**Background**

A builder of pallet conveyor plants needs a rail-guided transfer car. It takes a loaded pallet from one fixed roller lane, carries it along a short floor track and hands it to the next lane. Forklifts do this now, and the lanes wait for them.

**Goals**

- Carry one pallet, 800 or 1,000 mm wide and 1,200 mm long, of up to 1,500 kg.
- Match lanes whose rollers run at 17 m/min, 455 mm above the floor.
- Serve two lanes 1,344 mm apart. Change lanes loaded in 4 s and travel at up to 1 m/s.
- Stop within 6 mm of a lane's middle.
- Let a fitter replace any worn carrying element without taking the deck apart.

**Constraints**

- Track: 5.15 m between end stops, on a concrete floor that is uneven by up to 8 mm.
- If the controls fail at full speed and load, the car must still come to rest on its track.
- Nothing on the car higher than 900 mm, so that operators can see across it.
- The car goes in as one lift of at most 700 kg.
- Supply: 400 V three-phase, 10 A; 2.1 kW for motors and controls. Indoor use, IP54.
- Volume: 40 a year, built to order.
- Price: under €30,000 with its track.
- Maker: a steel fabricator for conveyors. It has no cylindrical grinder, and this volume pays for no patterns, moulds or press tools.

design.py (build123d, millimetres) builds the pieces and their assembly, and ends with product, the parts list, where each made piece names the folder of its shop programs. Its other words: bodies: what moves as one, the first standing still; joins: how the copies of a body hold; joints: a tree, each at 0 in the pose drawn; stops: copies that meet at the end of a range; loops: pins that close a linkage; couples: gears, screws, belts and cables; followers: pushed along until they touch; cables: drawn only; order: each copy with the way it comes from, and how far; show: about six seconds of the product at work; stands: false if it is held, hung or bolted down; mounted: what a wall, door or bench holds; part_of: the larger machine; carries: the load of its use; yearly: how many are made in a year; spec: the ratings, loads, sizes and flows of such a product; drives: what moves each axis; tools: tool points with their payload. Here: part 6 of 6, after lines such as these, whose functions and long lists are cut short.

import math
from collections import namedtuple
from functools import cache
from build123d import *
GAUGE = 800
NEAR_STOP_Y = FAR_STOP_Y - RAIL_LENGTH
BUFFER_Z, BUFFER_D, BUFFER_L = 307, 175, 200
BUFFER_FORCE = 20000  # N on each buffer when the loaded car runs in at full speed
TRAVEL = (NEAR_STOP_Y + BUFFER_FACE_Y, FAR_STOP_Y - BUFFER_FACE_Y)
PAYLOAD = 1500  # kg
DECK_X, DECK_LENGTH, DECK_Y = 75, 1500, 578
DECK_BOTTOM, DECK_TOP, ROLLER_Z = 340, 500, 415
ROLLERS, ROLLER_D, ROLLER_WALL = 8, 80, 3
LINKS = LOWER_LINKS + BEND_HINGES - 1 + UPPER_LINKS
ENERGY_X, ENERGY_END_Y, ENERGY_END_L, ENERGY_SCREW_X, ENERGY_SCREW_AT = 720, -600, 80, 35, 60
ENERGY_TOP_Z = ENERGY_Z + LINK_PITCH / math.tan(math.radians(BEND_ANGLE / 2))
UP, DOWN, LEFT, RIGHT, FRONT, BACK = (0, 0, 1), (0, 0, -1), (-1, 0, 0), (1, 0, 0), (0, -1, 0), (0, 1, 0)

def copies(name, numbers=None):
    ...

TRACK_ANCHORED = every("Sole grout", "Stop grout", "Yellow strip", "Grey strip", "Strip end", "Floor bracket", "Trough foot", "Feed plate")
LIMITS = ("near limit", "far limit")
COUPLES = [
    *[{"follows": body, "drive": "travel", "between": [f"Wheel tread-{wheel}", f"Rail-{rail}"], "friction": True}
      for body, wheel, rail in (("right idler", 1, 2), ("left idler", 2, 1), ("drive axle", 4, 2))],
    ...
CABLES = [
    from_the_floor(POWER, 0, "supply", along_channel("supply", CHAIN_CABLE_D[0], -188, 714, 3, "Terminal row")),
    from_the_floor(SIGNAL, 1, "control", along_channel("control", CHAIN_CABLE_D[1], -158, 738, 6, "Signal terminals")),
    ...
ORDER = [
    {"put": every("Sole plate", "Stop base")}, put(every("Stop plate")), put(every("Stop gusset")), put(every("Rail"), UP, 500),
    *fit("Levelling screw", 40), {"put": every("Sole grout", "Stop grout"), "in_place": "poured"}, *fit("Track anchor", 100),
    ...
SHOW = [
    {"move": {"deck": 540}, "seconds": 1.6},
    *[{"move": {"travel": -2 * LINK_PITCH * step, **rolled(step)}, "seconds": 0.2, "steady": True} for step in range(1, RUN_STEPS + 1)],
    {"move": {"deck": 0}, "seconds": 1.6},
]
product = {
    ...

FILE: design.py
    "stops": [{"joint": "travel", "at": at, "between": [f"Buffer-{buffer}", f"Stop plate-{plate}"]} for at, buffer, plate in zip(TRAVEL, (1, 4), (2, 4))],
    "loops": [{"between": [f"link {LINKS}", "car"], "at": [ENERGY_X, ENERGY_END_Y, ENERGY_TOP_Z], "axis": list(LEFT)}],
    "couples": COUPLES,
    "followers": [{"joint": name, "between": [f"Limit lever-{i + 1}", f"Limit cam-{i + 1}"], "toward": -1} for i, name in enumerate(LIMITS)],
    # Travel, loaded: 400 N to roll, 1,450 N while gaining speed; empty, 120 N and 660 N. Deck: 32 N m running, 62 N m starting.
    "drives": [{"joint": "travel", "by": ["Travel stator-1", "Travel rotor-1"], "rated": 1380, "peak": 2070, "speed": 1000, "brake": True},
               {"joint": "deck", "by": ["Deck stator-1", "Deck rotor-1"], "rated": 72, "peak": 108, "speed": 415, "brake": True}],
    "tools": [{"on": "Deck beam-1", "at": [DECK_X, 0, ROLLER_Z + ROLLER_D / 2], "payload_kg": PAYLOAD}],
    "carries": [{"on": copies("Roller tube", range(1, ROLLERS - 1)), "newtons": 9.81 * PAYLOAD}],
    # 400 V 3~, 10 A: from the lockable isolator in the cell's cabinet by the floor connector and the supply cable (4 x 2.5) to the fuse
    #     switch in the terminal row. From there a 9 mm cable (4 x 1.5) to each motor's inverter, and three 1.5 mm2 wires to the power supply.
    #     Earth: from that row by 4 mm2 to the studs of box, cover and chassis, and by the fourth core to each motor. Each ring terminal
    #     lies on its stud's bare flange, under a serrated nut.
    # 24 V, 2.5 A: from the power supply to the signal terminals, and on to input module, safety relay and, by the trunk, the sensors.
    # Commands: the cell's controller runs the car over the fieldbus. The 10 mm control cable has seven pairs, to the signal terminals: two
    #     for the bus, two from the cell's stop circuit, two back to it, and one from the cell's reset button. The bus goes on to the input
    #     module, and by a 6 mm cable to each inverter, with its two safe-torque-off pairs.
    # Travel motor (3.4 A, 5.1 A peak), deck motor (1.5 A, 2.3 A peak): each inverter sits on its motor and feeds winding and brake through the pad that carries it.
    # Lanes: the travel inverter positions by its encoder, and starts to slow where the way left is its braking distance at the speed it has.
    #     Loaded, it gains and sheds 0.5 m/s each second, reaches 0.82 m/s and changes lane in 3.5 s; empty,
    #     0.9 m/s each second, the full 1 m/s and 2.7 s. The edge of the first mark, 115 mm before the lane from either side, corrects the
    #     count, and only the last 15 mm are crept, at 50 mm/s. It stops where both of that lane's sensors are on; only then may the deck run.
    # Safety relay: its two channels run through the stop button (two twin leads and the cover plug) and both limit switches (a four-core
    #     lead each). If one opens or a lead breaks, its four safety contacts open. Two lie in line with the cell's stop circuit in the
    #     safe-torque-off pairs, so either takes the torque off both inverters and drops both brakes; two go back and stop the lanes.
    # Reset: the relay closes again only when the blue button on the cover (a twin lead), or the cell's outside the fence, is pressed and
    #     let go. That starts nothing, and the cell's own circuit keeps the torque off while its gate is open, unless an enabling switch is held.
    # Off a limit: while the key on the cover is held over (three twin leads), two contacts bridge the limit switches, but not the stop button,
    #     and the third tells the input module; after a reset the car may then only creep toward the track's middle. Without power, one
    #     person lifts the brake lever on the motor while others push the car: 400 N loaded, 120 N empty.
    "cables": CABLES,
    "order": ORDER,
    "show": SHOW,
    "stands": False,
    "part_of": "pallet conveyor plant, into whose concrete floor the track is anchored",
    "mounted": TRACK_ANCHORED,
    "spec": {"grams": 950000, "volts": 400, "watts": 2100, "ip": 54,  # the mass is an estimate: 600 kg for such a car, 350 kg for its track
             "loads": [{"on": "Stop plate-2", "newtons": BUFFER_FORCE, "way": list(FRONT), "at": [GAUGE / 2, NEAR_STOP_Y, BUFFER_Z]}]},
}
